Small food and household-goods plants still stack cartons by hand at the end of the packing line. The work is heavy, and floor space is short. Our buyers build packing lines and sell them under their own name. They need a collaborative palletizer: a jointed robot arm on a pedestal cabinet that holds its controls. It stands between two pallets and fills one while the other is changed.

The line builder rolls the station in with a hand pallet truck, connects power and air, and has it working the same day. Drilling the floor isn't allowed. People walk past, so there is no fence. The builder may fit another gripping tool later, so the tool flange must be standard. A local technician must be able to exchange a failed joint drive. This is a middle-priced product: cost matters, but not above reach and uptime.

| Need | Target or limit |
|---|---|
| Volume | 300 stations a year |
| Cartons | 400 × 300 × 300 mm, 25 kg, held from above |
| Rate | one carton in 8 s |
| Pallets | two, EN 13698-1 (1,200 × 800 × 144 mm), either way round |
| Stack | top at 1,600 mm above the floor |
| Pick-up | conveyor behind the station, carton tops at 950 mm |
| Tool flange | ISO 9409-1-50-4-M6, 30 kg |
| Footprint without pallets and arm | 1,750 × 1,900 mm at most |
| Mass | 500 kg at most |
| Pallet truck | forks 160 wide, 540 over both, 85 mm high |
| Supply | 230 V single phase, 16 A, 3,300 W at most; air at 0.6 MPa |
| People nearby | stops at 150 N of contact; 0.25 m/s |
| Surroundings | dry hall with carton dust; arm to IP54 |

The designer's answer:

**1. A T-shaped base puts both pallets close to the arm**

The pallets stand beside a stem 760 mm wide and against a cross-beam 1,550 mm wide behind them. A full rectangle would take the pallets' floor. A stem alone has its feet only about 330 mm from the centre line. With a carton aboard it would resist tipping with 445 kg × 9.81 × 0.33 m = 1,440 N m, against the 1,150 N m that the shoulder drive can give, a margin of only a quarter.

With the beam, the tipping edge runs from front foot to rear foot, 463 mm from the turning axis J1. With the centre of mass near J1, that gives about 2,020 N m.

Six rubber-soled feet resist skidding. At a friction of 0.6 and an even load on the feet, 420 kg × 9.81 × 0.6 × 0.72 m (mean radius) = 1,780 N m. J1 peaks at 1,147 N m, so no anchors are needed if the friction on a dusty floor, still to be tested, is at least 0.39.

**2. The shoulder stands at mid-stack, so no lift is needed**

With a pallet 10 mm off the stem and its long side outward, the farthest carton centre is 1,440 mm out and 335 mm back from J1, a radius of 1,478 mm. The suction face hangs 341 mm below the wrist. The wrist therefore works from 785 mm (first layer) to 2,041 mm (top layer plus 100 mm of lift). I put the shoulder axis J2 at 1,420 mm, near the middle.

Links of 850 and 780 mm, with the tool 115 mm ahead of the wrist and 160 mm to the side of J1, then reach 1,624 mm at the lowest layer. Two alternatives lose:

- A lifting column adds a seventh axis for height that isn't needed.
- The same arm on the deck would have J2 at 378 mm. The wrist would have to rise 2,041 − 378 = 1,663 mm to lift a carton onto the top layer, more than both links' 1,630 mm.

**3. Six hollow joints, sized by gravity**

I plan moves at up to 4.7 m/s² at the tool. Gravity figures include estimated link masses.

| Joint | Asked, N m | Rated / peak | Brake |
|---|---|---|---|
| J1 | 29 kg × 4.7 × 1.745 m = 238, plus the links | 523 / 1,147 | 640 |
| J2 | 670 at the conveyor, 900 at full stretch | 688 / 1,150 | 1,440 |
| J3 | 365 | 382 / 841 | 640 |
| J4 | 37 with the head level, 98 tilted 30° | 87 / 195 | 160 |
| J5 | 66 tilted 30° | 87 / 195 | 160 |
| J6 | no gravity load with the head level | 52 / 120 | 160 |

Each joint is a frameless motor on a 160:1 strain-wave reducer with its own crossed-roller bearing. Belts or solid gearboxes would put the harness outside. J6's smaller unit would be overloaded at J4. J2's motor holds 8.2 × 160 × about 0.75 = 984 N m, so full stretch is possible, but over the gear's rating.

**4. A steel column carries the arm; the cabinet only surrounds it**

If the sheet cabinet bore the arm, the sections under it couldn't come off for service. A 150 × 150 × 8 mm S235 tube stands on the deck instead. At 900 N m its top tilts 900,000 × 1,008 / (210,000 × 14.4 million) = 0.0003 rad, or 0.5 mm at full reach. A 100 × 5 mm tube would give over 2.5 mm.

The cabinet passes under the arm's mounting plate with a 3 mm gap, which shims fill at the screws. Front and rear sections slide away separately.

**5. Castings at the joints, tubes between them**

The foot and seven housings are A356, sand cast and milled. Their branches, seats and thin skirts would waste most of a billet, and 300 sets a year don't repay dies for eight shapes. Casting asks for draft, rounded inner corners and machining stock at each opening.

The links are 6061-T6 tubes, Ø120 × 5 and Ø90 × 4 mm, bonded and screwed to spigots. The upper tube's weakest section is just past its spigot, where it is bored to Ø111: 1,150,000 / 45,400 mm³ = 25 MPa at J2's peak torque. The forearm tube, bored to Ø83, bears 841,000 / 19,800 = 42 MPa at J3's. 6061-T6 yields at about 240 MPa; fatigue at the screw holes has to be worked out.

**6. Suction, because neighbours leave no room for jaws**

A clamp needs space beside each carton, and a tight layer has none. The head has 35 foam cups of Ø28, all within a 400 × 300 carton. Holding 25 kg at 4.7 m/s² takes 363 N, or 363 / 0.0216 m² = 17 kPa. Carton board leaks, so a 600 L/min ejector feeds the head. Each Ø1 jet limits the loss at an open cup.

The ejector sits under a hood on the cabinet's rear face. On the roof the hood would stand at 1,260 mm, and on the way to one pallet the J2 housing, whose underside is at 1,315 mm, passes over that place; 55 mm is too little for a hand. The bare roof, at 1,190 mm, leaves 125 mm.

**7. One harness inside, one hose outside**

Two power cores and a control cable run from board to board through the wire tubes of J1 to J5. At J1 and J2 they are 19.5 mm across in a guarded bore of 23. The Ø18 hose won't fit there, so it runs from the cabinet's rear face round its right side and up to the arm, then follows the tubes under straps, with loops at shoulder, elbow and wrist.

**8. Power and stopping**

A 3 kW, 48 V supply feeds the arm. The stop button or a scanner opens a two-channel relay. The controller ramps the arm down, and after 0.5 s the relay drops two contactors and the brakes' feed. Suction stays on, so a stop doesn't drop the carton.

**Making**

- Base and pedestal: S235 plate, laser-cut and welded; column sawn from tube; black powder.
- Cabinet: 2 mm DC01 sheet, laser-cut and bent; front and rear sections welded on 3 mm sills; white powder.
- End blocks: four, milled; they stand 30 mm proud of the base and carry no arm load.
- Rotor shafts and output discs: C45, turned. Motor cans, caps and tube flanges: 6061-T6, turned.
- Bought: reducers and brakes built to order, motors, encoders, bearings, controller, supplies, ejector, screen.

**Assembly and service**

1. Weld and coat the base; fit its feet; bolt on the pedestal.
2. Fit the middle panels and the front section, snap in its rail units and hang the door. Then fit the rear section and finish the wiring.
3. Stack each drive on its reducer at the bench and slide it into its housing as one.
4. Join the J2 housing, shoulder and foot at the bench, in that order, and bolt the foot to the pedestal. Add the links outward. Fit boards with the caps off, then close and calibrate.
5. Fit tool, hose and straps; test earthing, stops and suction.

A drive is exchanged whole. J2's output screws lie behind J1's drive, and J5's behind J6's, so that drive comes out first. J1's own screws lie under the foot, so for J1 or J2 the arm is lifted off the pedestal. Whether a line builder has the station working the same day has yet to be timed.

**Check against the brief**

| Target | Verdict |
|---|---|
| 300 a year | processes chosen for it; not costed, so a middle price isn't shown yet |
| 25 kg carton | J2's motor holds 984 N m against 900, and J3's gear 382 against 365: too close for estimated masses, so the links must be weighed first; grip on porous board and J2's gear life to be tested |
| 8 s | to be tested with nobody near; two 130° swings take about 3.7 s at full speed. Missed while people hold it to 0.25 m/s; does the buyer accept a slower rate from when someone comes near until the arm is reset? |
| Pallets, stack | reach met, 1,624 against 1,478 mm; missed by the hose, whose shoulder loop can brush a full stack; paths round a full stack to be tested |
| Pick-up at 950 mm | met, wrist at 1,291 mm; a carton just behind the base is 1,015 mm from J1, and the arm reaches 1,747 mm there |
| Tool flange | pattern met, four M6 on Ø50, pilot Ø31.5; 30 kg to be tested with J2 |
| Footprint | met, 1,550 × 1,684 mm |
| Mass | met by estimate, 420 kg |
| Pallet truck | met, notches 225 wide, 100 mm clear of the floor; the forks have only 10 mm of play each way along the stem |
| 230 V, 3,300 W | about 3.3 kW by estimate, no margin; to be tested, and if it is over, moves must be planned for less power |
| Air at 0.6 MPa | to be tested with the ejector |
| 150 N, 0.25 m/s | missed, with the contact force still to be tested; slowing down for people needs a scanner on a rear socket, which isn't part of the station. Scanners must become part of it, with a controller and joint boards whose limits on speed and contact force are safety-rated; this raises the price. No scanner within the footprint can see someone close behind a loaded pallet, so once a person has come near, the arm must stay slow until somebody has looked there and reset it. The model that follows has neither these nor the changes named under the trade-offs, and all of them hold up its release |
| IP54 | O-rings and gaskets fitted, but the tool flange's Ø20 bore opens into J6 and needs a plug; to be tested |

Trade-offs I accept, save where a change is named:

- J2 works over its rated torque on the outer part of the pallets. Its gear's life there has to be worked out; if that is too short, J2 needs a larger unit.
- J1's bearing bears 1,127 N m of tilting, just under J2's peak. The controller must keep J2 below that, so upward moves near full stretch are slower: at 4.7 m/s² they would ask up to 900 × (1 + 4.7 / 9.81) = 1,330 N m. J2's brake can grip with 1,440 N m whatever the controller does, so J1 needs a stronger bearing or J2 a weaker brake.
- J4 exceeds its rating with a 300 mm carton tilted 30°; its motor holds about 120 N m. The controller limits tilt to 30°, and must limit it further unless the gear is shown to last.
- There are no hard stops, and the cabinet lies within J2's turn, so software must keep the arm clear. A hand could be crushed there, so the safety-rated limits that the controller still needs cover joint positions too, set to stop the arm 100 mm short of the cabinet. The J2 housing, whose underside is at 1,315 mm, also passes over the heads of the foot's screws at 1,257 mm; 58 mm is too little for a hand, so a lower foot or a guard has to be worked out.
- Exchanging the drive of J1 or J2 takes a hoist, since the whole arm has to come off. The buyer must still be asked whether local technicians have one.
- The hose's shoulder loop swings about 398 mm from J1 and can brush a full stack at 390 mm. If it snags, the carton can fall, so a guide on the shoulder must draw the loop in clear of the stack; whether that leaves enough slack has to be tried over the whole working turns of J1 and J2.

design.py (build123d, millimetres) builds the pieces and their assembly, and ends with product, the parts list, where each made piece names the folder of its shop programs. Its other words: bodies: what moves as one, the first standing still; joins: how the copies of a body hold; joints: a tree, each at 0 in the pose drawn; stops: copies that meet at the end of a range; couples: gears, screws, belts and cables; cables: drawn only; order: each copy with the way it comes from, and how far; show: about six seconds of the product at work; yearly: how many are made in a year; spec: the ratings, loads, sizes and flows of such a product; drives: what moves each axis; tools: tool points with their payload; unit: two parts of one bought reducer or screw. Part 1 of 4:

FILE: design.py
"""Collaborative palletizer: a six-axis arm with a vacuum head, on a pedestal inside a control cabinet, on a T-shaped base."""
from collections import defaultdict
from dataclasses import dataclass
from math import acos, asin, atan2, cos, degrees, hypot, radians, sin, sqrt, tan

from build123d import *


class Sizes:
    """A set of named sizes."""

    def __init__(self, **sizes):
        self.__dict__.update(sizes)


# ---------------------------------------------------------------- fits and fasteners
SLIP = 0.04  # off the shaft, where it slips in or is bonded
SPIGOT_PLAY = 0.12  # off a wide spigot that enters a milled bore
PRESS = 0.04  # on the shaft, where it is pressed in
GASKET, GASKET_GAP = 1, 0.8  # flat rubber, free and squeezed
LEAD = 0.5  # lead-in chamfer
EDGE_BREAK = 0.3  # ground off the cut edges of plate and sheet that a hand meets; they are drawn square
DOWEL_FLOAT = 0.5  # each way in a radial slot, so that the pilot alone centres and the dowel only clocks
PITCH = {3: 0.5, 4: 0.7, 5: 0.8, 6: 1, 8: 1.25, 10: 1.5, 12: 1.75, 16: 2}
CLEARANCE = {3: 3.4, 4: 4.5, 5: 5.5, 6: 6.6, 8: 9, 10: 11, 16: 17.5}
CAP_HEAD = {3: 5.5, 4: 7, 5: 8.5, 6: 10, 8: 13, 10: 16, 16: 24}  # ISO 4762
BUTTON_HEAD = {3: 5.7, 4: 7.6, 5: 9.5, 6: 10.5}  # ISO 7380
WASHER = {5: (10, 1), 8: (16, 1.6)}  # ISO 7089, hardened: diameter, thickness
CLINCH = Sizes(m=4, hole=5.4, shank=0.9, d=7.9, high=2)  # self-clinching nut
FLAT_HEAD = 2.24  # ISO 10642, times the thread

# ---------------------------------------------------------------- base
FLOOR_GAP, DECK_Z, DECK_T, PLATE_T = 20, 170, 10, 8
WALL_H = DECK_Z - DECK_T - FLOOR_GAP
STEM_W, STEM_FRONT = 760, -14
BEAM_L, BEAM_FRONT, BEAM_REAR = 1550, 1360, 1610
FORK_Y, FORK_W, FORK_H = (620, 1045), 225, 80
RIB_Y, RIB_WINDOW = (742, 915), Sizes(size=(100, 60), x=302, z=88)
BEAM_WINDOW = (64, 45)  # width and sill of the spanner window at each tip
TIP_HOLE = (752, 119, 20)  # x, z, diameter
BLOCK, BLOCK_Z, BLOCK_HOLES = (90, 56, 30), 64, (60, 30)
FRONT_BLOCK_X, REAR_BLOCK_X = 330, 730
BRACKET, BRACKET_T, BRACKET_Z = 84, 15, 46
FRONT_FOOT_X, REAR_FOOT_X, MID_FOOT_Y, FOOT_ACCESS = 250, 700, 832, 50
FOOT_D, FOOT_PAD = 80, 4
SPARE_HOLE, SPARE_Z, SIDE_SPARE_Y, FRONT_SPARE_X = 9, (62, 130), (1225, 1295), (560, 650)  # for the pallet guides that a site may add
FRONT_SLOT, REAR_SPARE_X = (40, 14), (465, 560, 655)
EYE_X, EYE_Z = 435, 60
BASE_CABLE_HOLE, BASE_CABLE_X, BASE_CABLE_Z, DECK_CABLE_Y = 30, 100, 105, 1050

# ---------------------------------------------------------------- pedestal
J1_Y = 825
SOLE, SOLE_BOLTS = (340, 330, 15), (150, 145)
COLUMN, COLUMN_WALL, COLUMN_R = 150, 8, 16
GUSSET, COLUMN_PORT = (55, 220), (BASE_CABLE_HOLE, 330)
MOUNT = (240, 260, 19.5)
MOUNT_PORT = 60
MOUNT_GAP, SHIM = 3, 20  # the cabinet slides under the plate with this gap, which shims fill at the screws

# ---------------------------------------------------------------- cabinet, from the deck at its front face
CAB_W, CAB_L, CAB_H, CORNER = 380, 1120, 1020, 28
FRONT_H = 737
SLOPE_Y = CAB_H - FRONT_H  # the console rises at 45 degrees
SEAM_Y, SEAM = (708, 920), 1
SHEET, BEND_R = 2, 2
SILL_T, SILL_OUT, SILL_IN = 3, 25, 18
SILL_SCREW_X = 203
FRONT_SILL_Y, MIDDLE_SILL_Y, REAR_SILL_Y = (52, 373, 694), (723, 905), (935, 1080)
MIDDLE_TOP_X, MIDDLE_SCREW = 98, (110, 70)
DOOR_Y, DOOR_Z, DOOR_DROP, DOOR_GAP, REBATE = (48, 612), (35, 985), 50, 3, 10
HINGE_Z, HINGE = (145, 875), Sizes(leaf=23, high=50, t=4, knuckle=9, screw_x=17, screw_y=15)
LOCK_Y, LOCK_Z, LOCK_DEPTH, TONGUE = 105, (140, 660), 18, 55
TONGUE_PLAY, TONGUE_RAMP = 0.6, (5, 1.5)  # room for the coats, and the bevel that draws the door in
DOOR_RIB = (60, 20, 820)
GRILLE, GRILLE_CUT, GRILLE_SCREW, GRILLE_LATCH = 150, 124, 68, (12, 18)
FRONT_GRILLE_Z, SIDE_GRILLE = 128, (530, 895)
ISOLATOR_Z, ISOLATOR, ISOLATOR_SCREW = 505, 64, 24
PLUG_Z, PLUG_D = 51, 14
SCREEN, SCREEN_S = (310, 223), 258
SCREEN_SCREWS = [(x, y * 119) for x in (-162, -54, 54, 162) for y in (-1, 1)]
BUTTON_S, BUTTON_X = 60, [-112 + 58 * k for k in range(5)]
LAMP_X, LAMP_Y = 125, 430
REAR_X, REAR_GLAND_Z, REAR_SOCKET_Z, MAINS_Z = 115, (290, 350), (125, 175, 225), 50
AIR_UNIT, AIR_BULKHEAD, AIR_SCREW_Y, AIR_PORT_Z = (-20, 437), (85, 385), (40, 62), 32
HOOD, HOOD_Y, HOOD_FOOT = (200, 110, 70), 900, 20  # on the rear face, so that nothing stands on the roof under the root housing's sweep
HOSE_D, HOSE_OUT, SWITCH_X, SWITCH_CUT = 18, (-65, 872), -30, 30
OUTLET = Sizes(d=19, z=88, barb=36, turn=170)  # the hose leaves toward the right side, rising a little
EJECTOR, EJECTOR_X, EJECTOR_SCREW_X, EJECTOR_PORT = (130, 46, 45), -15, (-25, 55), (5, 32)
BACK_PLATE, BACK_AT, BACK_SCREW, STANDOFF = (600, 700), (370, 430), (285, 335), 15
LUG_T, LUG_REACH, EARTH_BOSS = 1.2, 10, (12, 10)
EARTH_Z, SHELL_EARTH, DOOR_EARTH, DECK_EARTH, COLUMN_EARTH_Z = 640, (400, 830), (545, 760), (-60, 600), 450
RAIL_L, RAIL_Y, RAIL_H = 520, 150, 7.5  # TS 35 rail
# units on the back plate: width, height, depth, place
CONTROLLER = Sizes(size=(300, 200, 120), at=(-115, -210))
BUS_SUPPLY = Sizes(size=(180, 280, 70), at=(170, -170))
RESISTOR = Sizes(size=(300, 60, 30), at=(-115, -20))
# units on the rail: width, height, depth, place along it
BREAKER, CONTACTOR, SAFETY_RELAY = Sizes(size=(36, 85, 70), at=[200]), Sizes(size=(45, 80, 85), at=[140, 80]), Sizes(size=(23, 100, 110), at=[25])
BUS_FUSE, LOGIC_FUSE, MAINS_TERMINAL = Sizes(size=(27, 96, 73), at=[240]), Sizes(size=(10, 70, 60), at=[4]), Sizes(size=(26, 60, 50), at=[-244])
CONTROL_SUPPLY, IO_MODULE, TERMINALS = Sizes(size=(50, 120, 110), at=[-30]), Sizes(size=(90, 100, 70), at=[-110]), Sizes(size=(70, 55, 45), at=[-191])

# ---------------------------------------------------------------- arm: axes and pose
MOUNT_Z = DECK_Z + CAB_H + MOUNT_GAP + MOUNT[2]
J2_Z, UPPER_ARM, FOREARM, WRIST_REACH = 1420, 850, 780, 115
UPPER_ARM_SIDE, FOREARM_SIDE, WRIST_SIDE = 205, -28, 160  # beside J1, along J2
SWING, UPPER_ARM_RISE, FOREARM_RISE = -96.3, 41.2, -61.8

# ---------------------------------------------------------------- drives: z runs from the reducer's seat toward the cap
BOARD_T, PILOT_L, BEARING_W, CAN_WALL, CABLE_PLATE_T = 1.6, 4, 7, 9, 1.5
PILLAR, PILLAR_STUD, PILLAR_AF = 8, 6, 5.5
TUBE_BEARING_W, DISC_FLOAT = 4, 0.6
WAVE = Sizes(t=0.4, count=4, squeeze=0.2, free=dict(large=3.5, small=2.8), force=50)
PILLAR_ANGLE, BRAKE_ANGLE, LOOP_ANGLE, HEAD_ANGLE, PHASE_ANGLES = 90, 30, 150, 30, (254, 270, 286)
LEAD_NOTCH = Sizes(  # off the stator's rim in the wrist's cans, whose leads must pass the housing's seat
    angle=90, width=dict(compact=10, small=8), pitch=dict(compact=2.7, small=2.3), off=1, lead_off=3.5, below=1.5, sleeve=5)
POST = Sizes(size=(60, 12), y=-35.5, screw_x=26, room=44, arch=1.5, gap=3.2)  # takes the power stage's heat to the cap
GAP_PAD, BRIDGE_PAD = (*POST.size, 4), (42, 12, 1)  # free sizes: between post and cap, and between the transistors' metal tops and the post
BEND = 3.3  # a cable's bend radius, in diameters
SIGNAL_SOCKET = 4.3  # height of the small latched sockets
# A harness is two loose FEP cores, pitch apart, with a control cable of six cores between them. They end in holes of the board at lands from the axis.
TRUNK = Sizes(core=5.5, control=4.4, pitch=14, hole=4.4)  # 10 mm2
WRIST_LOOM = Sizes(core=2.2, control=3.6, pitch=6, hole=2.15)  # 1.5 mm2
LARGE_STACK = Sizes(name="large", board=122, hole=40, pillar_r=44, ring=(26, 44), tab=(18, 30), loop=18, lands=[(TRUNK, 36), (WRIST_LOOM, 43.5)], control_r=51,
                    motor_r=49.5, motor_pitch=14, socket=7, terminal=4.3, feed=(50, 14), brake=(54, 222), ribbon=(55, 42))
SMALL_STACK = Sizes(name="small", board=82, hole=21, pillar_r=25, ring=(14, 25), tab=(8, 17), loop=12, lands=[(WRIST_LOOM, 24)], control_r=31,
                    motor_r=35, motor_pitch=3.5, socket=11, feed=(35, 6.5), brake=(35, 235), ribbon=(25, 30))


class Drive(Sizes):
    """One size of joint drive, with the places along its axis that follow from its parts. kit: the size whose rear bearing, brake, encoder rings and wire tube it takes."""

    def __init__(self, kit=None, recess_play=2, **sizes):
        super().__init__(**sizes)
        self.kit, self.in_wrist = kit or self.name, self.top is SMALL_STACK
        self.recess = self.flange + recess_play
        self.mate = self.out + self.disc_t
        self.stack_z = self.input_z + self.shaft_t + self.input_m + 0.5 + self.winding
        self.bearing_z = self.stack_z + self.stack + self.winding + 1.5
        self.hub_z = self.bearing_z + BEARING_W
        self.brake_z = self.bearing_z + CAN_WALL
        self.pillar_z = self.brake_z + self.brake_t
        self.reader_z = self.pillar_z + PILLAR
        self.ring_z = self.reader_z + BOARD_T + 1
        self.board_z = self.reader_z + BOARD_T + PILLAR
        self.plate_z = self.board_z + BOARD_T + PILLAR
        self.tube_z = (-self.mate - PILOT_L, self.board_z + BOARD_T)
        self.can_t = self.can_t or self.brake_z - self.depth


# Reducers and brakes are built to order: the stock hollow units' flanges don't fit in these housings, nor the stock brakes' bores round the wire tube.
# The reducers' torques are those of the high-torque series. Each brake holds the loaded arm with half as much again in hand, and slips before its reducer's momentary peak.
BIG_PARTS = dict(
    ratio=160, top=LARGE_STACK, count=16, m=5, screw=25, case_dowel=5, out_count=12, out_m=8, dowel=6, dowel_angle=135, disc_t=8, disc_screw=20, wall=12, out_screw=35,
    input_d=92, input_pcd=82, input_m=4, shaft_t=4, stator=115, air=87, rotor=72, winding=6.5,
    bearing=(50, 65), hub=48, flats=45, ring_seat=44, shaft_bore=34, tube=30, tube_stock=32, tube_bore=25, tube_race=37,
    brake=104, brake_t=18, brake_pcd=92, brake_m=4, brake_screw=25, encoder=60)
HEAVY = Drive(  # the gear bears 1534 N m; its peak here is what the board's 66 A give
    name="heavy", frame=50, rated=688, peak=1150, tilting=1200, **BIG_PARTS,
    body=168, depth=48, flange=190, flange_t=16, pcd=179, out=34, out_d=142, out_pcd=100, pilot=76, disc=126, bore=56, input_shaft=66, input_z=56,
    stack=50, motor="8.2 N m, 3200 rpm, 2.7 kW", lead=4.2, can=126, can_flange=156, can_t=6, can_pcd=144, can_m=5, can_screw=16, brake_torque=9)
LARGE = Drive(
    name="large", frame=45, rated=523, peak=1147, tilting=1127, **BIG_PARTS,
    body=160, depth=44, flange=180, flange_t=16, pcd=170, out=32, out_d=134, out_pcd=100, pilot=76, disc=120, bore=52, input_shaft=62, input_z=52,
    stack=40, motor="5.5 N m, 3200 rpm, 1.8 kW", lead=4.2, can=126, can_flange=154, can_t=6, can_pcd=142, can_m=5, can_screw=16, brake_torque=4)
MEDIUM = Drive(
    name="medium", frame=40, rated=382, peak=841, tilting=800, **BIG_PARTS,
    body=136, depth=40, flange=160, flange_t=14, pcd=148, out=30, out_d=114, out_pcd=88, pilot=66, disc=110, bore=46, input_shaft=55, input_z=48,
    stack=25, motor="4.3 N m, 3750 rpm, 1.7 kW", lead=3.4, can=122, can_flange=135, can_t=5, can_pcd=129, can_m=3, can_screw=12, brake_torque=4)
WRIST_PARTS = dict(
    ratio=160, top=SMALL_STACK, flange_t=8, m=3, screw=14, case_dowel=3, out=19, dowel=3, disc_t=5, disc_screw=12, wall=8, out_screw=20,
    input_m=3, shaft_t=3, winding=3.5, can_t=None, can_m=3,
    bearing=(30, 42), hub=29.5, flats=27, ring_seat=26, shaft_bore=18, tube=15, tube_stock=16, tube_bore=12, tube_race=21,
    brake=61, brake_t=15, brake_pcd=53, brake_m=3, brake_screw=22, brake_torque=1, encoder=36)
COMPACT = Drive(  # a cup gear whose ring is cut in its case; it bears 229 N m, and its peak here is what the board's 18 A give
    name="compact", kit="small", frame=25, rated=87, peak=195, tilting=210, **WRIST_PARTS,
    body=82, depth=27.5, flange=94, recess_play=1, pcd=88, count=16, out_d=70, out_pcd=50, out_count=12, out_m=5, pilot=36, dowel_angle=255, disc=64,
    bore=29, input_shaft=35, input_d=56, input_z=33.5, input_pcd=49,
    stator=68, air=50, rotor=40, stack=16, motor="1 N m, 4800 rpm, 500 W", lead=1.9, can=80, can_flange=80, can_pcd=74, can_screw=50)
SMALL = Drive(
    name="small", frame=20, rated=52, peak=120, tilting=180, **WRIST_PARTS,
    body=74, depth=25.5, flange=88, pcd=81, count=12, out_d=62, out_pcd=46, out_count=8, out_m=4, pilot=34, dowel_angle=247.5, disc=58,
    bore=21, input_shaft=26, input_d=49, input_z=31.5, input_pcd=42,
    stator=60, air=43, rotor=33, stack=18, motor="0.75 N m, 4800 rpm, 380 W", lead=1.5, can=73, can_flange=73, can_pcd=67, can_screw=55)

# ---------------------------------------------------------------- caps: ribs are (count, width, pitch, first from the centre, depth)
SPIGOT_L, SPIGOT_WALL, CORD, CORD_Z, CORD_GROOVE, NOTCH_FLOOR = 7, 4.5, 2, -3.5, (2.8, 1.7), 4
PRY = (8, 1.5)  # two notches under each cap's rim take a lever
SHOULDER_CAP = Sizes(d=190, lip=174, high=12, top=6, edge=5, m=4, ribs=(7, 3, 8, 0, 2.5))
ROOT_CAP = Sizes(d=210, lip=194, high=22, top=6, edge=12, m=4, ribs=(7, 4, 9, 2, 3))
ELBOW_CAP = Sizes(d=170, lip=154, high=18, top=6, edge=10, m=4, ribs=(7, 3, 7, 2, 3))
PITCH_CAP = Sizes(d=108, lip=94, high=12, top=4, edge=6, m=3, ribs=(6, 2, 4.5, 0, 1.5))
WRIST_CAP = Sizes(d=100, lip=86, high=10, top=4, edge=3, m=3, ribs=(6, 2, 4.5, 0, 1.5))

# ---------------------------------------------------------------- housings: z along the joint toward the cap, x along the branch
LIP_L, SEAL_LEAD, BOX_DRAFT, CAST_R = 16, 30, 2, 4
SHOULDER = Sizes(
    cap=SHOULDER_CAP, drive=LARGE, nose=[(190, -97)], seat=-97, rear=113, ring=16, flare=0.6, bore=176,
    kind="neck", branch=[(178, 0), (178, 101), (188, 106), (188, 112)], room=146, passage=None, driven=HEAVY, blend=5,
    box=Sizes(face=98, width=146, low=-68, high=110, r=14, window=(118, -54, 92), t=10, m=4, inset=9))
ROOT = Sizes(
    cap=ROOT_CAP, drive=HEAVY, nose=[(202, -98), (209, -78), (210, 0)], seat=-51, rear=131, ring=16, flare=0.3, bore=196,
    kind="pad", branch=[(174, 0), (174, 128)], room=158, passage=56, pcd=152, m=6, blend=10, box=None)
ELBOW = Sizes(
    cap=ELBOW_CAP, drive=MEDIUM, nose=[(164, -135), (164, -121), (148, -109), (148, -97), (170, -81)], seat=-135, rear=112, ring=41, flare=1.5, bore=157,
    kind="pad", branch=[(150, 0), (150, 100)], room=132, passage=None, pcd=136, m=5, blend=4, box=None)
FORE = Sizes(
    cap=ELBOW_CAP, drive=None, carried_by=MEDIUM, nose=[(170, -97), (176, -89)], seat=-60, rear=62, bore=157,
    kind="spigot", branch=[(123, 44), (94, 112)], room=84, passage=None, blend=5, box=None)
WRIST_1 = Sizes(
    cap=PITCH_CAP, drive=COMPACT, nose=[(100, -93), (108, -85)], seat=-82, rear=60, ring=11, flare=0.6, bore=98,
    kind="spigot", branch=[(94, 0), (94, 68)], room=78, passage=None, blend=4, box=None)
WRIST_2 = Sizes(
    cap=WRIST_CAP, drive=COMPACT, nose=[(100, -59)], seat=-36, rear=82, ring=11, flare=0.4, bore=90,
    kind="socket", branch=[(95, 0), (95, 94)], room=76, passage=40, blend=0, box=None)
WRIST_3 = Sizes(
    cap=WRIST_CAP, drive=SMALL, nose=[(97, -72), (100, -62)], seat=-60, rear=88, ring=11, flare=0.6, bore=90,
    kind="neck", branch=[(96, 0), (96, 55)], room=70, passage=None, driven=COMPACT, blend=0,
    box=Sizes(face=51, width=72, low=-42, high=85, r=8, window=(62, -32, 70), t=6, m=3, inset=5.5))
PAD_WALL, PAD_PILOT, PAD_SCREWS, PAD_DOWEL = 16, 100, 12, 5
FOOT = Sizes(side=216, r=18, t=30, d=190, bore=174, bolts=170, m=16, spot=30, seat=28, dowel=8, dowel_x=98, dowel_depth=12, draft=1.2, high=J2_Z + SHOULDER.seat - 1 - MOUNT_Z)

# ---------------------------------------------------------------- tubes, wrist coupling and tool
UPPER_TUBE = Sizes(d=120, wall=5, m=5, lap=45)
FORE_TUBE = Sizes(d=90, wall=4, m=4, lap=38)
BOND, BORED, TUBE_SCREWS, SPIGOT_BORE, TUBE_FLANGE_T = 0.2, 1, 6, 68, 12  # the tubes' ends are bored out by 1
COUPLING = Sizes(d=84, t=12, m=4, count=6)
TOOL_FLANGE = Sizes(skirt=86, skirt_z=(11, -8), d=63, t=22, pilot=31.5, pcd=50, m=6, dowel=6, angle=22.5, bore=20)  # ISO 9409-1-50-4-M6
STEM = Sizes(d=36, long=175, t=8, foot=70, bore=24)
HEAD = Sizes(long=300, wide=220, r=10, lid=8, tray=31, floor=5, wall=14, foam=20, port=(100, 0))
SUCTION = Sizes(grid=(7, 5), pitch=38, jet=1, land=1.5, well=4, cup=28)
BONDED_SEAL = (6.7, 11, 1)
STRAP_W, STRAP_T = 25, 1.5
UPPER_STRAPS, UPPER_STRAP_TURN = (262, 470, 660), 20
FORE_STRAPS, FORE_STRAP_TURN = (230, 450, 630), -50


# ================================================================ modelling aids
UP, DOWN = (Align.CENTER, Align.CENTER, Align.MIN), (Align.CENTER, Align.CENTER, Align.MAX)
HERE, FLIP = Location(), Rot(180, 0, 0)


def frame(origin, x, z):
    return Location(Plane(origin, x_dir=x, z_dir=z))


def axis_of(at):
    return Plane(at).z_dir


def ring(pcd, count, start=0, z=0, skip=()):
    """Places on a bolt circle."""
    return [Rot(0, 0, start + 360 * k / count) * Pos(pcd / 2, 0, z) for k in range(count) if k not in skip]


def grid(x, y, z=0):
    """Places at the four corners, x and y from the middle."""
    return [Pos(i * x, j * y, z) for i in (-1, 1) for j in (-1, 1)]


def radial(d, count, z, start=0):
    """Places round a cylinder, looking outward."""
    return [at * Rot(0, 90, 0) for at in ring(d, count, start, z)]


def on(at, places):
    return [at * place for place in places]


def under(places):
    return [place * FLIP for place in places]


def corners(points):
    """A closed outline as (point, middle of the arc that leads to it, or None). A third number at a point rounds it, or, if negative, chamfers it."""
    run = []
    for k, point in enumerate(points):
        here, size = Vector(point[:2]), point[2] if len(point) > 2 else 0
        if not size:
            run.append((here, None))
            continue
        back, ahead = ((Vector(other[:2]) - here).normalized() for other in (points[k - 1], points[(k + 1) % len(points)]))
        half = acos(back.dot(ahead)) / 2
        leg = size / tan(half) if size > 0 else -size
        middle = here + (back + ahead).normalized() * (size / sin(half) - size) if size > 0 else None
        run += [(here + back * leg, None), (here + ahead * leg, middle)]
    return run


def outline(points):
    run = corners(points)
    with BuildSketch() as sketch:
        with BuildLine():
            for (start, _), (end, middle) in zip(run[-1:] + run, run):
                if middle is not None:
                    ThreePointArc(start, middle, end)
                elif (end - start).length > 1e-6:
                    Line(start, end)
        make_face()
    return sketch.sketch


def rectangle(width, height, r=0, x=0, y=0):
    return [(x + i * width / 2, y + j * height / 2, r) for i, j in ((-1, -1), (1, -1), (1, 1), (-1, 1))]


def mirrored(half):
    """The right half of an outline, and its mirror image."""
    return half + [(-point[0], *point[1:]) for point in reversed(half) if point[0]]


def sleeve(bore, d, low, high, edge=0):
    return [(bore / 2, low, -edge if bore else 0), (d / 2, low, -edge), (d / 2, high, -edge), (bore / 2, high, -edge if bore else 0)]


def turned(profile, at=HERE, mode=Mode.ADD):
    """Revolves a profile of (radius, z) about the z axis of at."""
    revolve(at * Rot(90, 0, 0) * outline(profile), Axis(at.position, axis_of(at)), mode=mode)


def slab(points, height, at=HERE, mode=Mode.ADD):
    """Extrudes an outline along the z axis of at."""
    extrude(at * outline(points), abs(height), dir=axis_of(at) * (1 if height > 0 else -1), mode=mode)


def panel(points, at):
    """A flat of sheet, behind the face at."""
    slab(points, -SHEET, at)


def fold(at, low, high, angle):
    """Bends the sheet along y of at, away from its face if the angle is positive. Gives the face of the next flat."""
    centre = at * Pos(0, 0, -SHEET - BEND_R if angle > 0 else BEND_R)
    section = at * Rot(0, 90, 0) * outline([(0, low), (SHEET, low), (SHEET, high), (0, high)])
    revolve(section, Axis(centre.position, Plane(at).y_dir * (1 if angle > 0 else -1)), abs(angle))
    return centre * Rot(0, angle, 0) * centre.inverse() * at


def setback(angle):
    return (BEND_R + SHEET) * tan(radians(angle / 2))


@dataclass
class Holes:
    """Like holes, each going down from its place."""
    places: list
    d: float
    depth: float
    through: bool = True
    pitch: float = 0  # tapped
    reamed: bool = False
    counterbore: tuple = ()
    countersink: float = 0

    @property
    def drilled_depth(self):
        return self.depth + (0 if self.through else 4 * self.pitch)


def clear(places, m, depth, counterbore=0, countersunk=False):
    return Holes(places, CLEARANCE[m], depth, counterbore=(CAP_HEAD[m] + 1, counterbore) if counterbore else (), countersink=FLAT_HEAD * m * countersunk)


def tapped(places, m, depth, through=False, pitch=0):
    return Holes(places, m, depth, through, pitch or PITCH[m])


def reamed(places, d, depth, through=False):
    return Holes(places, d, depth, through, reamed=True)


def drill(groups):
    for holes in groups:
        with Locations(*holes.places):
            Cylinder(holes.d / 2, holes.depth, align=DOWN, mode=Mode.SUBTRACT)
            if holes.pitch and not holes.through:
                Cylinder((holes.d - holes.pitch) / 2, holes.drilled_depth, align=DOWN, mode=Mode.SUBTRACT)
            if holes.counterbore:
                Cylinder(holes.counterbore[0] / 2, holes.counterbore[1], align=DOWN, mode=Mode.SUBTRACT)
            if holes.countersink:
                with Locations((0, 0, 1)):
                    Cone(holes.d / 2, holes.countersink / 2 + 1, (holes.countersink - holes.d) / 2 + 1, align=DOWN, mode=Mode.SUBTRACT)


def dowel_slot(at, d, depth):
    """A slot along x of at, H7 across, going down from there."""
    with BuildSketch(Plane(at)) as slot:
        SlotCenterToCenter(2 * DOWEL_FLOAT, d)
    extrude(slot.sketch, -depth, mode=Mode.SUBTRACT)


def sunk(d, m):
    """The diameter at which a countersunk head lies flush in a cylinder of diameter d."""
    return round(sqrt(d ** 2 - (FLAT_HEAD * m) ** 2), 1)


# ================================================================ standard parts
def hex_key(m, top):
    with BuildSketch(Plane.XY.offset(top)) as socket:
        RegularPolygon(0.36 * m, 6, major_radius=False)
    extrude(socket.sketch, -0.45 * m, mode=Mode.SUBTRACT)


def make_cap_screw(m, length):
    with BuildPart() as screw:
        turned([(0, -length), (m / 2, -length, -0.1 * m), (m / 2, 0), (CAP_HEAD[m] / 2, 0), (CAP_HEAD[m] / 2, m, -0.08 * m), (0, m)])
        hex_key(m, m)
    return screw.part


def make_sems_screw(m, length):
    """A cap screw with a captive washer."""
    d, t = WASHER[m]
    with BuildPart() as screw:
        turned([(0, t - length), (m / 2, t - length, -0.1 * m), (m / 2, 0), (d / 2, 0), (d / 2, t), (CAP_HEAD[m] / 2, t), (CAP_HEAD[m] / 2, t + m, -0.08 * m), (0, t + m)])
        hex_key(m, t + m)
    return screw.part


def make_button_screw(m, length):
    head, high = BUTTON_HEAD[m] / 2, 0.55 * m
    with BuildPart() as screw:
        turned([(0, -length), (m / 2, -length, -0.1 * m), (m / 2, 0), (head, 0), (head, 0.2 * high), (0.8 * head, 0.7 * high), (0.5 * head, high), (0, high)])
        hex_key(m, high)
    return screw.part


def make_flat_screw(m, length):
    head = FLAT_HEAD * m / 2
    with BuildPart() as screw:
        turned([(0, -length), (m / 2, -length, -0.1 * m), (m / 2, m / 2 - head), (head, 0), (0, 0)])
        hex_key(m, 0)
    return screw.part


def make_dowel(d, length):
    with BuildPart() as pin:
        turned(sleeve(0, d, 0, length, 0.3))
    return pin.part


def make_nut(m, flats, high):
    with BuildPart() as nut:
        with BuildSketch():
            RegularPolygon(flats / 2, 6, major_radius=False)
            Circle(m / 2, mode=Mode.SUBTRACT)
        extrude(amount=high)
    return nut.part


def make_clinch_nut():
    with BuildPart() as nut:
        turned(sleeve(CLINCH.m, CLINCH.d, 0, CLINCH.high))
        turned(sleeve(CLINCH.m, CLINCH.hole, -CLINCH.shank, 0))
    return nut.part


def make_o_ring(cap):
    with BuildPart() as seal:
        Torus(cap.lip / 2 - CORD_GROOVE[1] + CORD / 2, CORD / 2)
    return seal.part


def make_pillar():
    with BuildPart() as standoff:
        Cylinder(0.59 * PILLAR_AF, PILLAR, align=UP)
        chamfer(standoff.edges().filter_by(GeomType.CIRCLE), 0.08 * PILLAR_AF)
        with BuildSketch():
            RegularPolygon(PILLAR_AF / 2, 6, major_radius=False, rotation=30)
        extrude(amount=PILLAR, mode=Mode.INTERSECT)
        drill([Holes([Pos(0, 0, PILLAR)], 3, PILLAR_STUD)])
        Cylinder(1.5 - 0.65 * PITCH[3], 1.5 * PITCH[3], align=DOWN)  # undercut
        with Locations((0, 0, -1.5 * PITCH[3])):
            Cylinder(1.5, PILLAR_STUD - 1.5 * PITCH[3], align=DOWN)
        chamfer(standoff.edges().group_by(Axis.Z)[0], 0.6 * PITCH[3])
    return standoff.part


# ================================================================ joint drives, about the reducer's seat
def output_screws(s, z=0):
    """The output's bolt circle, less the two places that hold the output disc on its own."""
    return ring(s.out_pcd, s.out_count, z=z, skip=(0, s.out_count // 2))


def output_dowel(s, z=0):
    return ring(s.out_pcd, 1, s.dowel_angle, z)


def link_slot(s, face):
    """Where the end of the output disc's dowel enters the link that is bolted on at face: place, width and depth."""
    return face * output_dowel(s)[0], s.dowel, s.dowel + 2


def flange_screws(s, z=0):
    return ring(s.pcd, s.count, 180 / s.count, z)


def case_dowel(s, z=0):
    return ring(s.pcd, 1, z=z)


def can_screws(s, z):
    return ring(s.can_pcd, 4, 45, z)


def input_screws(s, z):
    return ring(s.input_pcd, 4, 45, z)


def brake_screws(s, z):
    return ring(s.brake_pcd, 3, BRAKE_ANGLE, z)


def pillars(top, z):
    return ring(2 * top.pillar_r, 3, PILLAR_ANGLE, z)


def reducer_holes(s):
    return [clear(flange_screws(s), s.m, s.flange_t), tapped(can_screws(s, s.depth), s.can_m, 2.5 * s.can_m, through=True)]


def make_reducer_case(s):
    front, spigot = 1 - s.out, s.depth + 3
    with BuildPart() as case:
        turned([(s.out_d / 2 + 0.45, front), (s.body / 2, front, -LEAD), (s.body / 2, -s.flange_t), (s.flange / 2, -s.flange_t), (s.flange / 2, 0),
                ((s.body - SLIP) / 2, 0), ((s.body - SLIP) / 2, s.depth, -LEAD), ((s.stator - SLIP) / 2, s.depth), ((s.stator - SLIP) / 2, spigot, -LEAD),
                (s.input_d / 2 + 1, spigot), (s.input_d / 2 + 1, s.depth), (s.input_shaft / 2 + 0.45, s.depth), (s.input_shaft / 2 + 0.45, -2), (s.out_d / 2 + 0.45, -2)])
        drill(reducer_holes(s))
        dowel_slot(*case_dowel(s), s.case_dowel, s.flange_t)
    return case.part


def reducer_output_holes(s):
    return [tapped(under(ring(s.out_pcd, s.out_count, z=-s.out)), s.out_m, 2 * s.out_m + 1, through=True)]


def make_reducer_output(s):
    with BuildPart() as output:
        turned([(s.pilot / 2, -s.out, -LEAD), (s.out_d / 2, -s.out, -LEAD), (s.out_d / 2, -2.3), (s.input_shaft / 2 + 0.45, -2.3), (s.input_shaft / 2 + 0.45, 3 - s.out), (s.pilot / 2, 3 - s.out)])
        drill(reducer_output_holes(s))
        dowel_slot(*under(output_dowel(s, -s.out)), s.dowel, 1.5 * s.dowel)
    return output.part


def reducer_input_holes(s):
    return [tapped(input_screws(s, s.input_z), s.input_m, s.input_z - s.depth - 0.4, through=True)]


def make_reducer_input(s):
    with BuildPart() as shaft:
        turned([(s.bore / 2, 4 - s.out), (s.input_shaft / 2, 4 - s.out), (s.input_shaft / 2, s.depth + 0.4), (s.input_d / 2, s.depth + 0.4), (s.input_d / 2, s.input_z), (s.bore / 2, s.input_z, -LEAD)])
        drill(reducer_input_holes(s))
    return shaft.part


def output_disc_profile(s):
    pilot, inner = (s.pilot - SLIP) / 2, 2.5 - s.out
    return [(s.tube / 2, s.tube_z[0], -LEAD), (pilot, s.tube_z[0], -LEAD), (pilot, -s.mate), (s.disc / 2, -s.mate, -LEAD), (s.disc / 2, -s.out, -LEAD), (pilot, -s.out), (pilot, inner, -LEAD), (s.tube / 2, inner, -LEAD)]


def output_disc_holes(s):
    return [clear(under(output_screws(s, -s.mate)), s.out_m, s.disc_t), clear(under(ring(s.out_pcd, 2, z=0.1 - s.mate)), s.out_m, s.disc_t - 0.1, countersunk=True),
            reamed(under(output_dowel(s, -s.mate)), s.dowel, s.disc_t, through=True)]


def make_output_disc(s):
    """Lies between the reducer's output and the next link, pilots both, and carries the wire tube."""
    with BuildPart() as disc:
        turned(output_disc_profile(s))
        drill(output_disc_holes(s))
    return disc.part


def wire_tube_profile(s):
    (front, rear), seat, journal, stock, last = s.tube_z, (s.tube - SLIP) / 2, (s.tube - SLIP / 2) / 2, s.tube_stock / 2, (s.tube - 1 - SLIP / 2) / 2
    return [(s.tube_bore / 2, front), (seat, front, -LEAD), (seat, 2.5 - s.out), (stock, 2.5 - s.out), (stock, s.pillar_z - 6), (journal, s.pillar_z - 6),
            (journal, s.ring_z, -0.2), (last, s.ring_z), (last, rear, -0.3), (s.tube_bore / 2, rear)]


def make_wire_tube(s):
    """Shields the harness from the spinning shaft, and brings the output's angle back to the absolute encoder."""
    with BuildPart() as tube:
        turned(wire_tube_profile(s))
    return tube.part


def rotor_shaft_profile(s):
    flange, end = s.input_z + s.shaft_t, s.reader_z - 1
    spigot, seat, journal, hub, last = (s.bore - SLIP) / 2, (s.rotor - SLIP) / 2, s.bearing[0] / 2 + 0.005, (s.hub - SLIP) / 2, (s.ring_seat - SLIP) / 2
    shoulder, race = min(journal + 1.5, seat - LEAD), s.tube_race / 2 - 0.005
    return [(s.shaft_bore / 2, s.input_z - 3, -0.3), (spigot, s.input_z - 3, -0.3), (spigot, s.input_z), (s.input_d / 2, s.input_z, -LEAD), (s.input_d / 2, flange, -LEAD),
            (s.rotor / 2 + 1, flange), (s.rotor / 2 + 1, s.stack_z - 2), (seat, s.stack_z - 2), (seat, s.stack_z + s.stack + 2, -LEAD), (shoulder, s.stack_z + s.stack + 2),
            (shoulder, s.bearing_z), (journal, s.bearing_z), (journal, s.hub_z - LEAD), (hub, s.hub_z), (hub, end - 4, -0.3), (last, end - 4), (last, end, -0.3),
            (race, end, -0.3), (race, end - TUBE_BEARING_W), (s.shaft_bore / 2, end - TUBE_BEARING_W)]


def rotor_shaft_holes(s):
    return [clear(input_screws(s, s.input_z + s.shaft_t), s.input_m, s.shaft_t)]


def make_rotor_shaft(s):
    with BuildPart() as shaft:
        turned(rotor_shaft_profile(s))
        for side in (-1, 1):  # two flats drive the brake disc
            slab(rectangle(s.hub, 5, y=side * (s.flats / 2 + 2.5)), s.reader_z - s.hub_z, Pos(0, 0, s.hub_z), Mode.SUBTRACT)
        drill(rotor_shaft_holes(s))
    return shaft.part


def motor_can_profile(s):
    seat, race, shoulder, flange = (s.stator + SLIP) / 2, (s.bearing[1] + SLIP / 2) / 2, s.stack_z + s.stack, s.depth + s.can_t
    outside = [(s.can_flange / 2, flange, -LEAD), (s.can / 2, flange)] * (s.can < s.can_flange)
    return [(seat, s.depth, -LEAD), (s.can_flange / 2, s.depth, -LEAD), *outside, (s.can / 2, s.brake_z, -LEAD), (race, s.brake_z, -0.3), (race, s.bearing_z, -LEAD),
            (s.stator / 2 - 2, s.bearing_z), (s.stator / 2 - 2, shoulder), (seat, shoulder)]


def motor_lead_z(s):
    return s.stack_z + s.stack + s.winding / 2 + 0.5


def phase_holes(s):
    return [at for angle in PHASE_ANGLES for at in radial(s.can, 1, motor_lead_z(s), angle) if not s.in_wrist]


def notch_floor(s):
    return motor_lead_z(s) - LEAD_NOTCH.below


def notch_lead_r(s):
    return s.stator / 2 + LEAD_NOTCH.lead_off


def motor_can_holes(s):
    return [clear(can_screws(s, s.depth + s.can_t), s.can_m, s.can_t), tapped(brake_screws(s, s.brake_z), s.brake_m, CAN_WALL, through=True),
            *[Holes(phase_holes(s), s.lead + 1.5, (s.can - s.stator) / 2 + 2.5)] * (not s.in_wrist)]


def make_motor_can(s):
    """Holds the stator, the rear bearing and the brake in line with the reducer."""
    with BuildPart() as can:
        turned(motor_can_profile(s))
        if s.in_wrist:
            with BuildSketch(Plane.XY.offset(notch_floor(s))):
                with PolarLocations(s.stator / 2 + LEAD_NOTCH.off + 5, 1, LEAD_NOTCH.angle):
                    SlotCenterToCenter(10, LEAD_NOTCH.width[s.name])
            extrude(amount=s.brake_z, mode=Mode.SUBTRACT)
        drill(motor_can_holes(s))
    return can.part


def make_lead_sleeve(s):
    with BuildPart() as bush:
        if s.in_wrist:  # one block for the three leads
            slab(rectangle(4.5, LEAD_NOTCH.width[s.name] + 0.2, 0.5), -LEAD_NOTCH.sleeve)
            drill([Holes([Pos(0, k * LEAD_NOTCH.pitch[s.name]) for k in (-1, 0, 1)], s.lead + 0.3, LEAD_NOTCH.sleeve)])
        else:
            turned(sleeve(s.lead + 0.3, s.lead + 1.6, (s.stator - s.can) / 2 - 2, 0.5))
    return bush.part


def make_stator(s):
    low, high, coil_in, coil_out = s.stack_z, s.stack_z + s.stack, s.air / 2 + 1.3, s.stator / 2 - 3
    with BuildPart() as stator:
        turned(sleeve(s.air, s.stator, low, high, 0.3))
        turned(sleeve(2 * coil_in, 2 * coil_out, low - s.winding, high + s.winding, 1))
    return stator.part


def make_rotor(s):
    with BuildPart() as rotor:
        turned(sleeve(s.rotor, s.air - 1.2, s.stack_z - 2, s.stack_z + s.stack + 2, 0.3))
    return rotor.part


def ball_track(bore, d, wide, play=0, mode=Mode.ADD):
    with Locations((0, 0, wide / 2)):
        Torus((bore + d) / 4, 0.16 * (d - bore) + play, mode=mode)


def make_inner_ring(bore, d, wide):
    with BuildPart() as race:
        turned(sleeve(bore, bore + 0.3 * (d - bore), 0, wide, 0.2))
        ball_track(bore, d, wide, 0.02, Mode.SUBTRACT)
    return race.part


def make_outer_ring(bore, d, wide):
    """With the balls and seals, as one."""
    section = 0.3 * (d - bore)
    with BuildPart() as race:
        turned(sleeve(bore + section + 0.1, d - 1, 0.3, wide - 0.3))
        turned(sleeve(d - section, d, 0, wide, 0.2))
        ball_track(bore, d, wide)
    return race.part


def make_wave_washer(s):
    """Stands on the brake and presses the rear bearing's outer ring, which is free to slide."""
    rise = (CAN_WALL - BEARING_W + WAVE.squeeze - WAVE.t) / 2
    wave = lambda d: Edge.make_spline([Vector(d / 2, 0, rise * (1 + cos(radians(WAVE.count * angle)))).rotate(Axis.Z, angle) for angle in range(0, 360, 10)], periodic=True)
    with BuildPart() as washer:
        extrude(Face.make_surface_from_curves(wave(s.hub + 7.5), wave(s.bearing[1] - 0.5)), WAVE.t, dir=(0, 0, 1))
    return washer.part


def brake_holes(s):
    return [clear(brake_screws(s, s.pillar_z), s.brake_m, s.brake_t), tapped(pillars(s.top, s.pillar_z), 3, 7, through=True)]


def brake_disc_r(s):
    return (s.brake_pcd - s.brake_m) / 2 - 2


def make_brake_body(s):
    """Friction flange, spacer, armature and coil, drawn released."""
    hub, room = s.hub / 2 + 3.5, brake_disc_r(s) + 1
    with BuildPart() as body:
        turned([(hub, s.brake_z), (s.brake / 2, s.brake_z), (s.brake / 2, s.pillar_z, -LEAD), (hub, s.pillar_z), (hub, s.brake_z + 5.2), (room, s.brake_z + 5.2), (room, s.brake_z + 2), (hub, s.brake_z + 2)])
        drill(brake_holes(s))
    return body.part


def make_brake_disc(s):
    """Floats along the shaft's flats, so that both of its faces grip."""
    with BuildPart() as disc:
        turned(sleeve(0, s.hub + 6, s.hub_z + DISC_FLOAT, s.reader_z - 5 - DISC_FLOAT))
        turned(sleeve(0, 2 * brake_disc_r(s), s.brake_z + 2.1, s.brake_z + 5.1))
        with BuildSketch(Plane.XY.offset(s.hub_z)):
            Circle(s.hub / 2)
            Rectangle(2 * s.hub, s.flats + 0.06, mode=Mode.INTERSECT)
        extrude(amount=s.reader_z - s.hub_z, mode=Mode.SUBTRACT)
    return disc.part


def make_motor_encoder_ring(s):
    with BuildPart() as track:
        turned(sleeve(s.ring_seat, s.encoder, 0, 4, 0.3))
    return track.part


def make_output_encoder_ring(s):
    with BuildPart() as track:
        turned(sleeve(s.tube - 1, s.encoder, 0, 4, 0.1))
    return track.part


def make_encoder_reader(top):
    """One plate with a reading head on each side."""
    with BuildPart() as plate:
        turned(sleeve(top.hole, 2 * top.pillar_r + 9, 0, BOARD_T))
        with Locations(Rot(0, 0, HEAD_ANGLE) * Pos(top.hole / 2 + 3, 0, BOARD_T / 2)):
            Box(5, 8, BOARD_T + 1.2)
        drill([clear(pillars(top, BOARD_T), 3, BOARD_T)])
    return plate.part


def post_screws(z):
    return [Pos(side * POST.screw_x, 0, z) for side in (-1, 1)]


def make_drive_board(top):
    with BuildPart() as board:
        with BuildSketch():
            Circle(top.board / 2)
            Circle(top.hole / 2, mode=Mode.SUBTRACT)
        extrude(amount=BOARD_T)
        drill([Holes(pillars(top, BOARD_T), 3.2, BOARD_T)])
        drill([Holes([Rot(0, 0, LOOP_ANGLE) * Pos(r, side * loom.pitch / 2, BOARD_T) for side in (-1, 1)], loom.hole, BOARD_T) for loom, r in top.lands])
        if top is LARGE_STACK:
            terminals = [Pos(k * top.motor_pitch, -top.motor_r, BOARD_T) for k in (-1, 0, 1)] + [Pos(top.feed[0], side * top.feed[1], BOARD_T) for side in (-1, 1)]
            drill([Holes(terminals, top.terminal, BOARD_T), Holes(on(Pos(0, POST.y), post_screws(BOARD_T)), 3.2, BOARD_T)])
    return board.part


def post_length(h):
    return h.rear + h.cap.high - h.cap.top - POST.gap - h.seat - h.drive.board_z - BOARD_T


def heat_post_holes():
    return [tapped(under(post_screws(0)), 3, 8)]


def make_heat_post(h):
    """Stands astride the transistors. Its feet set the squeeze of the thin pad, which insulates their metal tops; the thick pad takes up the play to the cap."""
    with BuildPart() as post:
        slab(rectangle(*POST.size), post_length(h))
        Box(POST.room, POST.size[1], POST.arch, align=UP, mode=Mode.SUBTRACT)
        drill(heat_post_holes())
    return post.part


def make_gap_pad(size):
    with BuildPart() as pad:
        Box(*size, align=UP)
    return pad.part

def make_cable_plate(top):
    """Keeps the harness loop off the board. The cores are tied to its tab, so that no twist reaches their ends; the tie isn't drawn"""
    wide, reach = top.tab
    with BuildPart() as plate:
        with BuildSketch():
            Circle(top.ring[1] / 2)
            with PolarLocations(top.pillar_r / 2, 3, PILLAR_ANGLE):
                SlotCenterToCenter(top.pillar_r, 9)
            with Locations(Rot(0, 0, LOOP_ANGLE) * Pos(reach, 0)):
                Rectangle(reach, wide, align=(Align.MAX, Align.CENTER))
                RectangleRounded(2, wide + 4, 0.5, align=(Align.MAX, Align.CENTER))
            Circle(top.ring[0] / 2, mode=Mode.SUBTRACT)
        extrude(amount=CABLE_PLATE_T)
        drill([clear(pillars(top, CABLE_PLATE_T), 3, CABLE_PLATE_T)])
    return plate.part


def make_wire_guard(s):
    bore, neck, rim = s.tube_bore / 2 - 1, s.tube_bore / 2 + 0.1, s.tube / 2 - 0.8
    with BuildPart() as guard:
        turned([(bore, -5), (neck, -5, -0.4), (neck, 0), (rim, 0), (rim, 1.5), (bore, 1.5, -0.6)])
    return guard.part


# ================================================================ housings, caps and tubes
BARREL = Rot(0, 0, 110)
BRANCH = frame((0, 0, 0), (0, 0, 1), (1, 0, 0))  # z along the branch
BOX_SIDE = frame((0, 0, 0), (0, -1, 0), (-1, 0, 0))  # z away from the branch, y along the joint


def front_of(h):
    return h.nose[0][1]


def end_of(h):
    return h.branch[-1][1]


def spot_r(s):
    return (s.out_pcd + WASHER[s.out_m][0]) / 2 + 0.5


def wall_profile(s, face, room, way):
    """The wall that bolts to a drive's output, from the pilot bore to the room behind it; its face looks along way."""
    behind = face - way * s.wall
    return [(s.pilot / 2, face, -LEAD), (s.pilot / 2, behind), (spot_r(s), behind), (spot_r(s), behind - way * 2), (room / 2, behind - way * 4, CAST_R)]


def wall_holes(s, at):
    return [clear(on(at, output_screws(s)), s.out_m, s.wall)]


def barrel_outside(h, more=0):
    front, rear = front_of(h) - more, h.rear + more
    return [(0, front), *[(h.nose[0][0] / 2, front)] * (more > 0), *((d / 2, z) for d, z in h.nose), (h.cap.d / 2, rear), (0, rear)]


def barrel_inside(h):
    s, front = h.drive or h.carried_by, front_of(h)
    recess = [(s.recess / 2, front), (s.recess / 2, h.seat)] * (h.seat > front)
    if h.drive:
        seat = [(s.body / 2 + LEAD, h.seat), (s.body / 2, h.seat + LEAD), (s.body / 2, h.seat + h.ring), (h.bore / 2, h.seat + h.ring + h.flare * (h.bore - s.body) / 2, CAST_R)]
    else:
        seat = wall_profile(s, h.seat, h.bore, -1)
    return [(0, front), *recess, *seat, (h.bore / 2, h.rear - LIP_L - (h.bore - h.cap.lip)), (h.cap.lip / 2, h.rear - LIP_L), (h.cap.lip / 2, h.rear - LEAD / tan(radians(SEAL_LEAD))), (h.cap.lip / 2 + LEAD, h.rear), (0, h.rear)]


def tube_spigot_r(tube):
    return (tube.d + BORED - BOND) / 2 - tube.wall


def socket_floor(h):
    return WRIST_SIDE - FOREARM_SIDE + WRIST_1.seat - SMALL.mate - COUPLING.t


def branch_inside(h):
    end, room = end_of(h), h.room / 2
    if h.kind == "neck":
        return [(0, 0), *reversed(wall_profile(h.driven, end, h.room, 1)[1:] + [(room, 0)]), (h.driven.pilot / 2, end - LEAD), (h.driven.pilot / 2 + LEAD, end), (0, end)]
    if h.kind == "pad":
        return [(0, 0), (room, 0), (room, end - PAD_WALL - 2, CAST_R), (PAD_PILOT / 2, end - PAD_WALL), (PAD_PILOT / 2, end - LEAD), (PAD_PILOT / 2 + LEAD, end), (0, end)]
    if h.kind == "socket":
        return [(0, 0), (room, 0), (room, socket_floor(h)), (COUPLING.d / 2, socket_floor(h)), (COUPLING.d / 2, end - LEAD), (COUPLING.d / 2 + LEAD, end), (0, end)]
    return [(0, 0), (room, 0), (room, end - 3 * (room - SPIGOT_BORE / 2)), (SPIGOT_BORE / 2, end), (SPIGOT_BORE / 2, end + FORE_TUBE.lap), (0, end + FORE_TUBE.lap)]


def box_outline(width, low, high, r):
    """Top and bottom fall away from the parting, for draft."""
    draft = width / 2 * tan(radians(BOX_DRAFT))
    return mirrored([(0, low), (width / 2, low + draft, r), (width / 2, high - draft, r), (0, high)])


def box_screws(box, z):
    return [Pos(x * (box.width / 2 - box.inset), y, z) for x in (-1, 1) for y in (box.low + box.inset + 3, box.high - box.inset - 3)]


def cap_screws(cap, z):
    return ring((cap.d + cap.lip) / 2, 4, 45, z)


def pry_notches(cap, z):
    return ring(cap.d, 2, 90, z)


def tube_screws(tube, z):
    return radial(sunk(tube.d, tube.m), TUBE_SCREWS, z, 30)


def spigot_holes(tube, z, bore):
    return tapped(radial(2 * tube_spigot_r(tube), TUBE_SCREWS, z, 30), tube.m, tube_spigot_r(tube) - bore / 2 + 0.5, through=True)


def coupling_screws(h):
    return on(BRANCH, radial(sunk(h.branch[-1][0], COUPLING.m), COUPLING.count, socket_floor(h) + COUPLING.t / 2, 30))


def housing_holes(h):
    holes, end = [tapped(cap_screws(h.cap, h.rear), h.cap.m, 2 * h.cap.m + 1)], BRANCH * Pos(0, 0, end_of(h))
    if h.drive:
        holes.append(tapped(under(flange_screws(h.drive, h.seat)), h.drive.m, h.drive.screw - h.drive.flange_t + 1))
        holes.append(reamed(under(case_dowel(h.drive, h.seat)), h.drive.case_dowel, 1.5 * h.drive.case_dowel))
    else:
        holes += wall_holes(h.carried_by, Pos(0, 0, h.seat) * FLIP)
    if h.kind == "neck":
        holes += [*wall_holes(h.driven, end), tapped(on(BOX_SIDE, box_screws(h.box, h.box.face)), h.box.m, 2 * h.box.m + 1)]
    elif h.kind == "pad":
        holes += [tapped(on(end, ring(h.pcd, PAD_SCREWS, 15)), h.m, 10), reamed(on(end, ring(h.pcd, 1)), PAD_DOWEL, 1.5 * PAD_DOWEL)]
    elif h.kind == "socket":
        holes.append(clear(coupling_screws(h), COUPLING.m, (h.branch[-1][0] - COUPLING.d) / 2 + 0.5, countersunk=True))
    else:
        spigot = spigot_holes(FORE_TUBE, FORE_TUBE.lap / 2, SPIGOT_BORE)
        holes.append(tapped(on(end, spigot.places), spigot.d, spigot.depth, through=True))
    return holes


def housing_slot(h):
    """Of a housing that sits on a drive's output, by its neck or by its barrel."""
    return link_slot(h.driven, BRANCH * Pos(0, 0, end_of(h))) if h.drive else link_slot(h.carried_by, Pos(0, 0, h.seat) * FLIP)


def housing_skin(h, more=0):
    """The barrel and its branch, blended; the pattern has more at each end."""
    with BuildPart() as skin:
        turned(barrel_outside(h, more), BARREL)
        turned([(0, 0), *((d / 2, x) for d, x in h.branch), *[(h.branch[-1][0] / 2, end_of(h) + more)] * (more > 0), (0, end_of(h) + more)], BRANCH)
        if h.blend:
            fillet([edge for edge in skin.edges() if edge.geom_type not in (GeomType.LINE, GeomType.CIRCLE)], h.blend)
        if h.box:
            slab(box_outline(h.box.width, h.box.low, h.box.high, h.box.r), h.box.face + more, BOX_SIDE)
    return skin.part


def make_housing(h):
    with BuildPart() as housing:
        add(housing_skin(h))
        if h.kind == "spigot":
            turned(sleeve(0, 2 * tube_spigot_r(FORE_TUBE), end_of(h) - 2, end_of(h) + FORE_TUBE.lap, 1), BRANCH)
        with BuildPart(mode=Mode.SUBTRACT):
            turned(branch_inside(h), BRANCH)
            if h.passage:  # the barrel's wall runs on behind the branch, with a way for the harness
                turned(barrel_outside(h), BARREL, Mode.SUBTRACT)
                turned(sleeve(0, h.passage, 0, h.cap.d / 2 + 2), BRANCH)
        turned(barrel_inside(h), BARREL, Mode.SUBTRACT)
        if h.box:  # the window through which the neck's screws are driven
            slab(box_outline(*h.box.window, h.box.r + 6), h.box.face, BOX_SIDE, Mode.SUBTRACT)
        with Locations(*pry_notches(h.cap, h.rear)):
            Cylinder(PRY[0] / 2, PRY[1], align=DOWN, mode=Mode.SUBTRACT)
        drill(housing_holes(h))
        if h.kind == "neck" or not h.drive:
            dowel_slot(*housing_slot(h))
    return housing.part


def box_cover_holes(box):
    return [clear(box_screws(box, box.t), box.m, box.t, counterbore=box.m + 0.5)]


def make_box_cover(box):
    with BuildPart() as cover:
        slab(box_outline(box.width, box.low, box.high, box.r), box.t)
        chamfer(cover.faces().sort_by(Axis.Z)[-1].edges(), box.t / 5)
        drill(box_cover_holes(box))
    return cover.part


def make_box_gasket(box):
    with BuildPart() as gasket:
        slab(box_outline(box.width, box.low, box.high, box.r), GASKET)
        slab(box_outline(*box.window, box.r + 6), GASKET, mode=Mode.SUBTRACT)
        drill([clear(box_screws(box, GASKET), box.m, GASKET)])
    return gasket.part


def cap_profile(cap):
    spigot, room = cap.lip / 2 - SLIP, cap.lip / 2 - SPIGOT_WALL
    return [(room, -SPIGOT_L, -LEAD), (spigot, -SPIGOT_L, -LEAD), (spigot, 0), (cap.d / 2, 0, -LEAD), (cap.d / 2, cap.high, cap.edge), (0, cap.high), (0, cap.high - cap.top), (room, cap.high - cap.top, -cap.edge / 2)]


def cap_holes(cap):
    return [clear(cap_screws(cap, NOTCH_FLOOR), cap.m, NOTCH_FLOOR)]


def make_cap(cap):
    count, width, pitch, first, depth = cap.ribs
    with BuildPart() as lid:
        turned(cap_profile(cap))
        turned(sleeve(cap.lip - 2 * CORD_GROOVE[1], cap.lip, CORD_Z - CORD_GROOVE[0] / 2, CORD_Z + CORD_GROOVE[0] / 2), mode=Mode.SUBTRACT)
        with Locations(*(Pos(first + k * pitch, 0, cap.high) for k in range(count))):  # the band of ribs
            Box(width, cap.d, depth, align=DOWN, mode=Mode.SUBTRACT)
        with BuildSketch(Plane.XY.offset(NOTCH_FLOOR)):  # notches for the screws
            with Locations(*(at * Pos(5, 0) for at in cap_screws(cap, 0))):
                SlotCenterToCenter(10, 2 * cap.m)
        extrude(amount=cap.high, mode=Mode.SUBTRACT)
        drill(cap_holes(cap))
    return lid.part


def foot_face():
    return FOOT.high + 1 - LARGE.mate


def foot_outside():
    flare = (FOOT.high - FOOT.t) * tan(radians(FOOT.draft))
    return [(0, FOOT.t - 1), (FOOT.d / 2 + flare + 5, FOOT.t - 1), (FOOT.d / 2 + flare + 5, FOOT.t), (FOOT.d / 2 + flare, FOOT.t, 4), (FOOT.d / 2, FOOT.high), (0, FOOT.high)]


def foot_inside():
    skirt = LARGE.recess / 2
    return [(0, FOOT.high), (skirt, FOOT.high), (skirt, foot_face()), *wall_profile(LARGE, foot_face(), FOOT.bore, 1), (FOOT.bore / 2 + 2, 0), (0, 0)]


def foot_bolts(z):
    return grid(FOOT.bolts / 2, FOOT.bolts / 2, z)


def foot_dowels(z):
    return ring(2 * FOOT.dowel_x, 2, z=z)


def foot_holes():
    return [*wall_holes(LARGE, Pos(0, 0, foot_face())), clear(foot_bolts(FOOT.seat), FOOT.m, FOOT.seat), reamed(under(foot_dowels(0)[:1]), FOOT.dowel, FOOT.dowel_depth)]


def foot_sole_slot():
    """One of the mounting plate's dowels enters a round hole and places the foot; the other enters this slot and only clocks it"""
    return *under(foot_dowels(0)[1:]), FOOT.dowel, FOOT.dowel_depth


def foot_slot():
    return link_slot(LARGE, Pos(0, 0, foot_face()))


def make_foot():
    with BuildPart() as foot:
        extrude(outline(rectangle(FOOT.side, FOOT.side, FOOT.r)), FOOT.t, taper=FOOT.draft)
        turned(foot_outside())
        turned(foot_inside(), mode=Mode.SUBTRACT)
        with Locations(*foot_bolts(FOOT.seat)):  # spot faces
            Cylinder(FOOT.spot / 2, FOOT.t - FOOT.seat, align=UP, mode=Mode.SUBTRACT)
        drill(foot_holes())
        dowel_slot(*foot_slot())
        dowel_slot(*foot_sole_slot())
    return foot.part


TUBE_FLANGE_BORE = PAD_PILOT - 8


def tube_flange_profile(h):
    spigot, top = tube_spigot_r(UPPER_TUBE), TUBE_FLANGE_T + UPPER_TUBE.lap
    return [(TUBE_FLANGE_BORE / 2, -PILOT_L, -LEAD), ((PAD_PILOT - SPIGOT_PLAY) / 2, -PILOT_L, -LEAD), ((PAD_PILOT - SPIGOT_PLAY) / 2, 0), (h.branch[-1][0] / 2, 0, -LEAD), (h.branch[-1][0] / 2, TUBE_FLANGE_T, -LEAD),
            (spigot, TUBE_FLANGE_T), (spigot, top, -1), (TUBE_FLANGE_BORE / 2, top, -LEAD)]


def tube_flange_holes(h):
    return [clear(ring(h.pcd, PAD_SCREWS, 15, TUBE_FLANGE_T), h.m, TUBE_FLANGE_T, counterbore=h.m), reamed(under(ring(h.pcd, 1)), PAD_DOWEL, TUBE_FLANGE_T, through=True),
            spigot_holes(UPPER_TUBE, TUBE_FLANGE_T + UPPER_TUBE.lap / 2, TUBE_FLANGE_BORE)]


def make_tube_flange(h):
    with BuildPart() as flange:
        turned(tube_flange_profile(h))
        drill(tube_flange_holes(h))
    return flange.part


UPPER_TUBE.long = UPPER_ARM - end_of(ROOT) - end_of(ELBOW) - 2 * TUBE_FLANGE_T
FORE_TUBE.long = FOREARM - end_of(FORE) - end_of(WRIST_1)


def tube_holes(tube):
    return [clear(tube_screws(tube, tube.lap / 2) + tube_screws(tube, tube.long - tube.lap / 2), tube.m, tube.wall + 0.5, countersunk=True)]


def tube_profile(tube):
    raw, seat, deep = tube.d / 2 - tube.wall, (tube.d + BORED) / 2 - tube.wall, tube.lap + 1
    return [(seat, 0, -LEAD), (tube.d / 2, 0), (tube.d / 2, tube.long), (seat, tube.long, -LEAD), (seat, tube.long - deep), (raw, tube.long - deep - 1), (raw, deep + 1), (seat, deep)]


def make_tube(tube):
    with BuildPart() as link:
        turned(tube_profile(tube))
        drill(tube_holes(tube))
    return link.part


def coupling_profile():
    return sleeve(COMPACT.pilot, COUPLING.d - SPIGOT_PLAY, -COUPLING.t, 0, LEAD)


def coupling_holes():
    return [clear(output_screws(COMPACT), COMPACT.out_m, COUPLING.t), tapped(radial(COUPLING.d, COUPLING.count, -COUPLING.t / 2, 30), COUPLING.m, 8)]


def make_coupling():
    """Takes J4's output to the radial screws of the next housing"""
    with BuildPart() as disc:
        turned(coupling_profile())
        drill(coupling_holes())
        dowel_slot(*link_slot(COMPACT, HERE))
    return disc.part
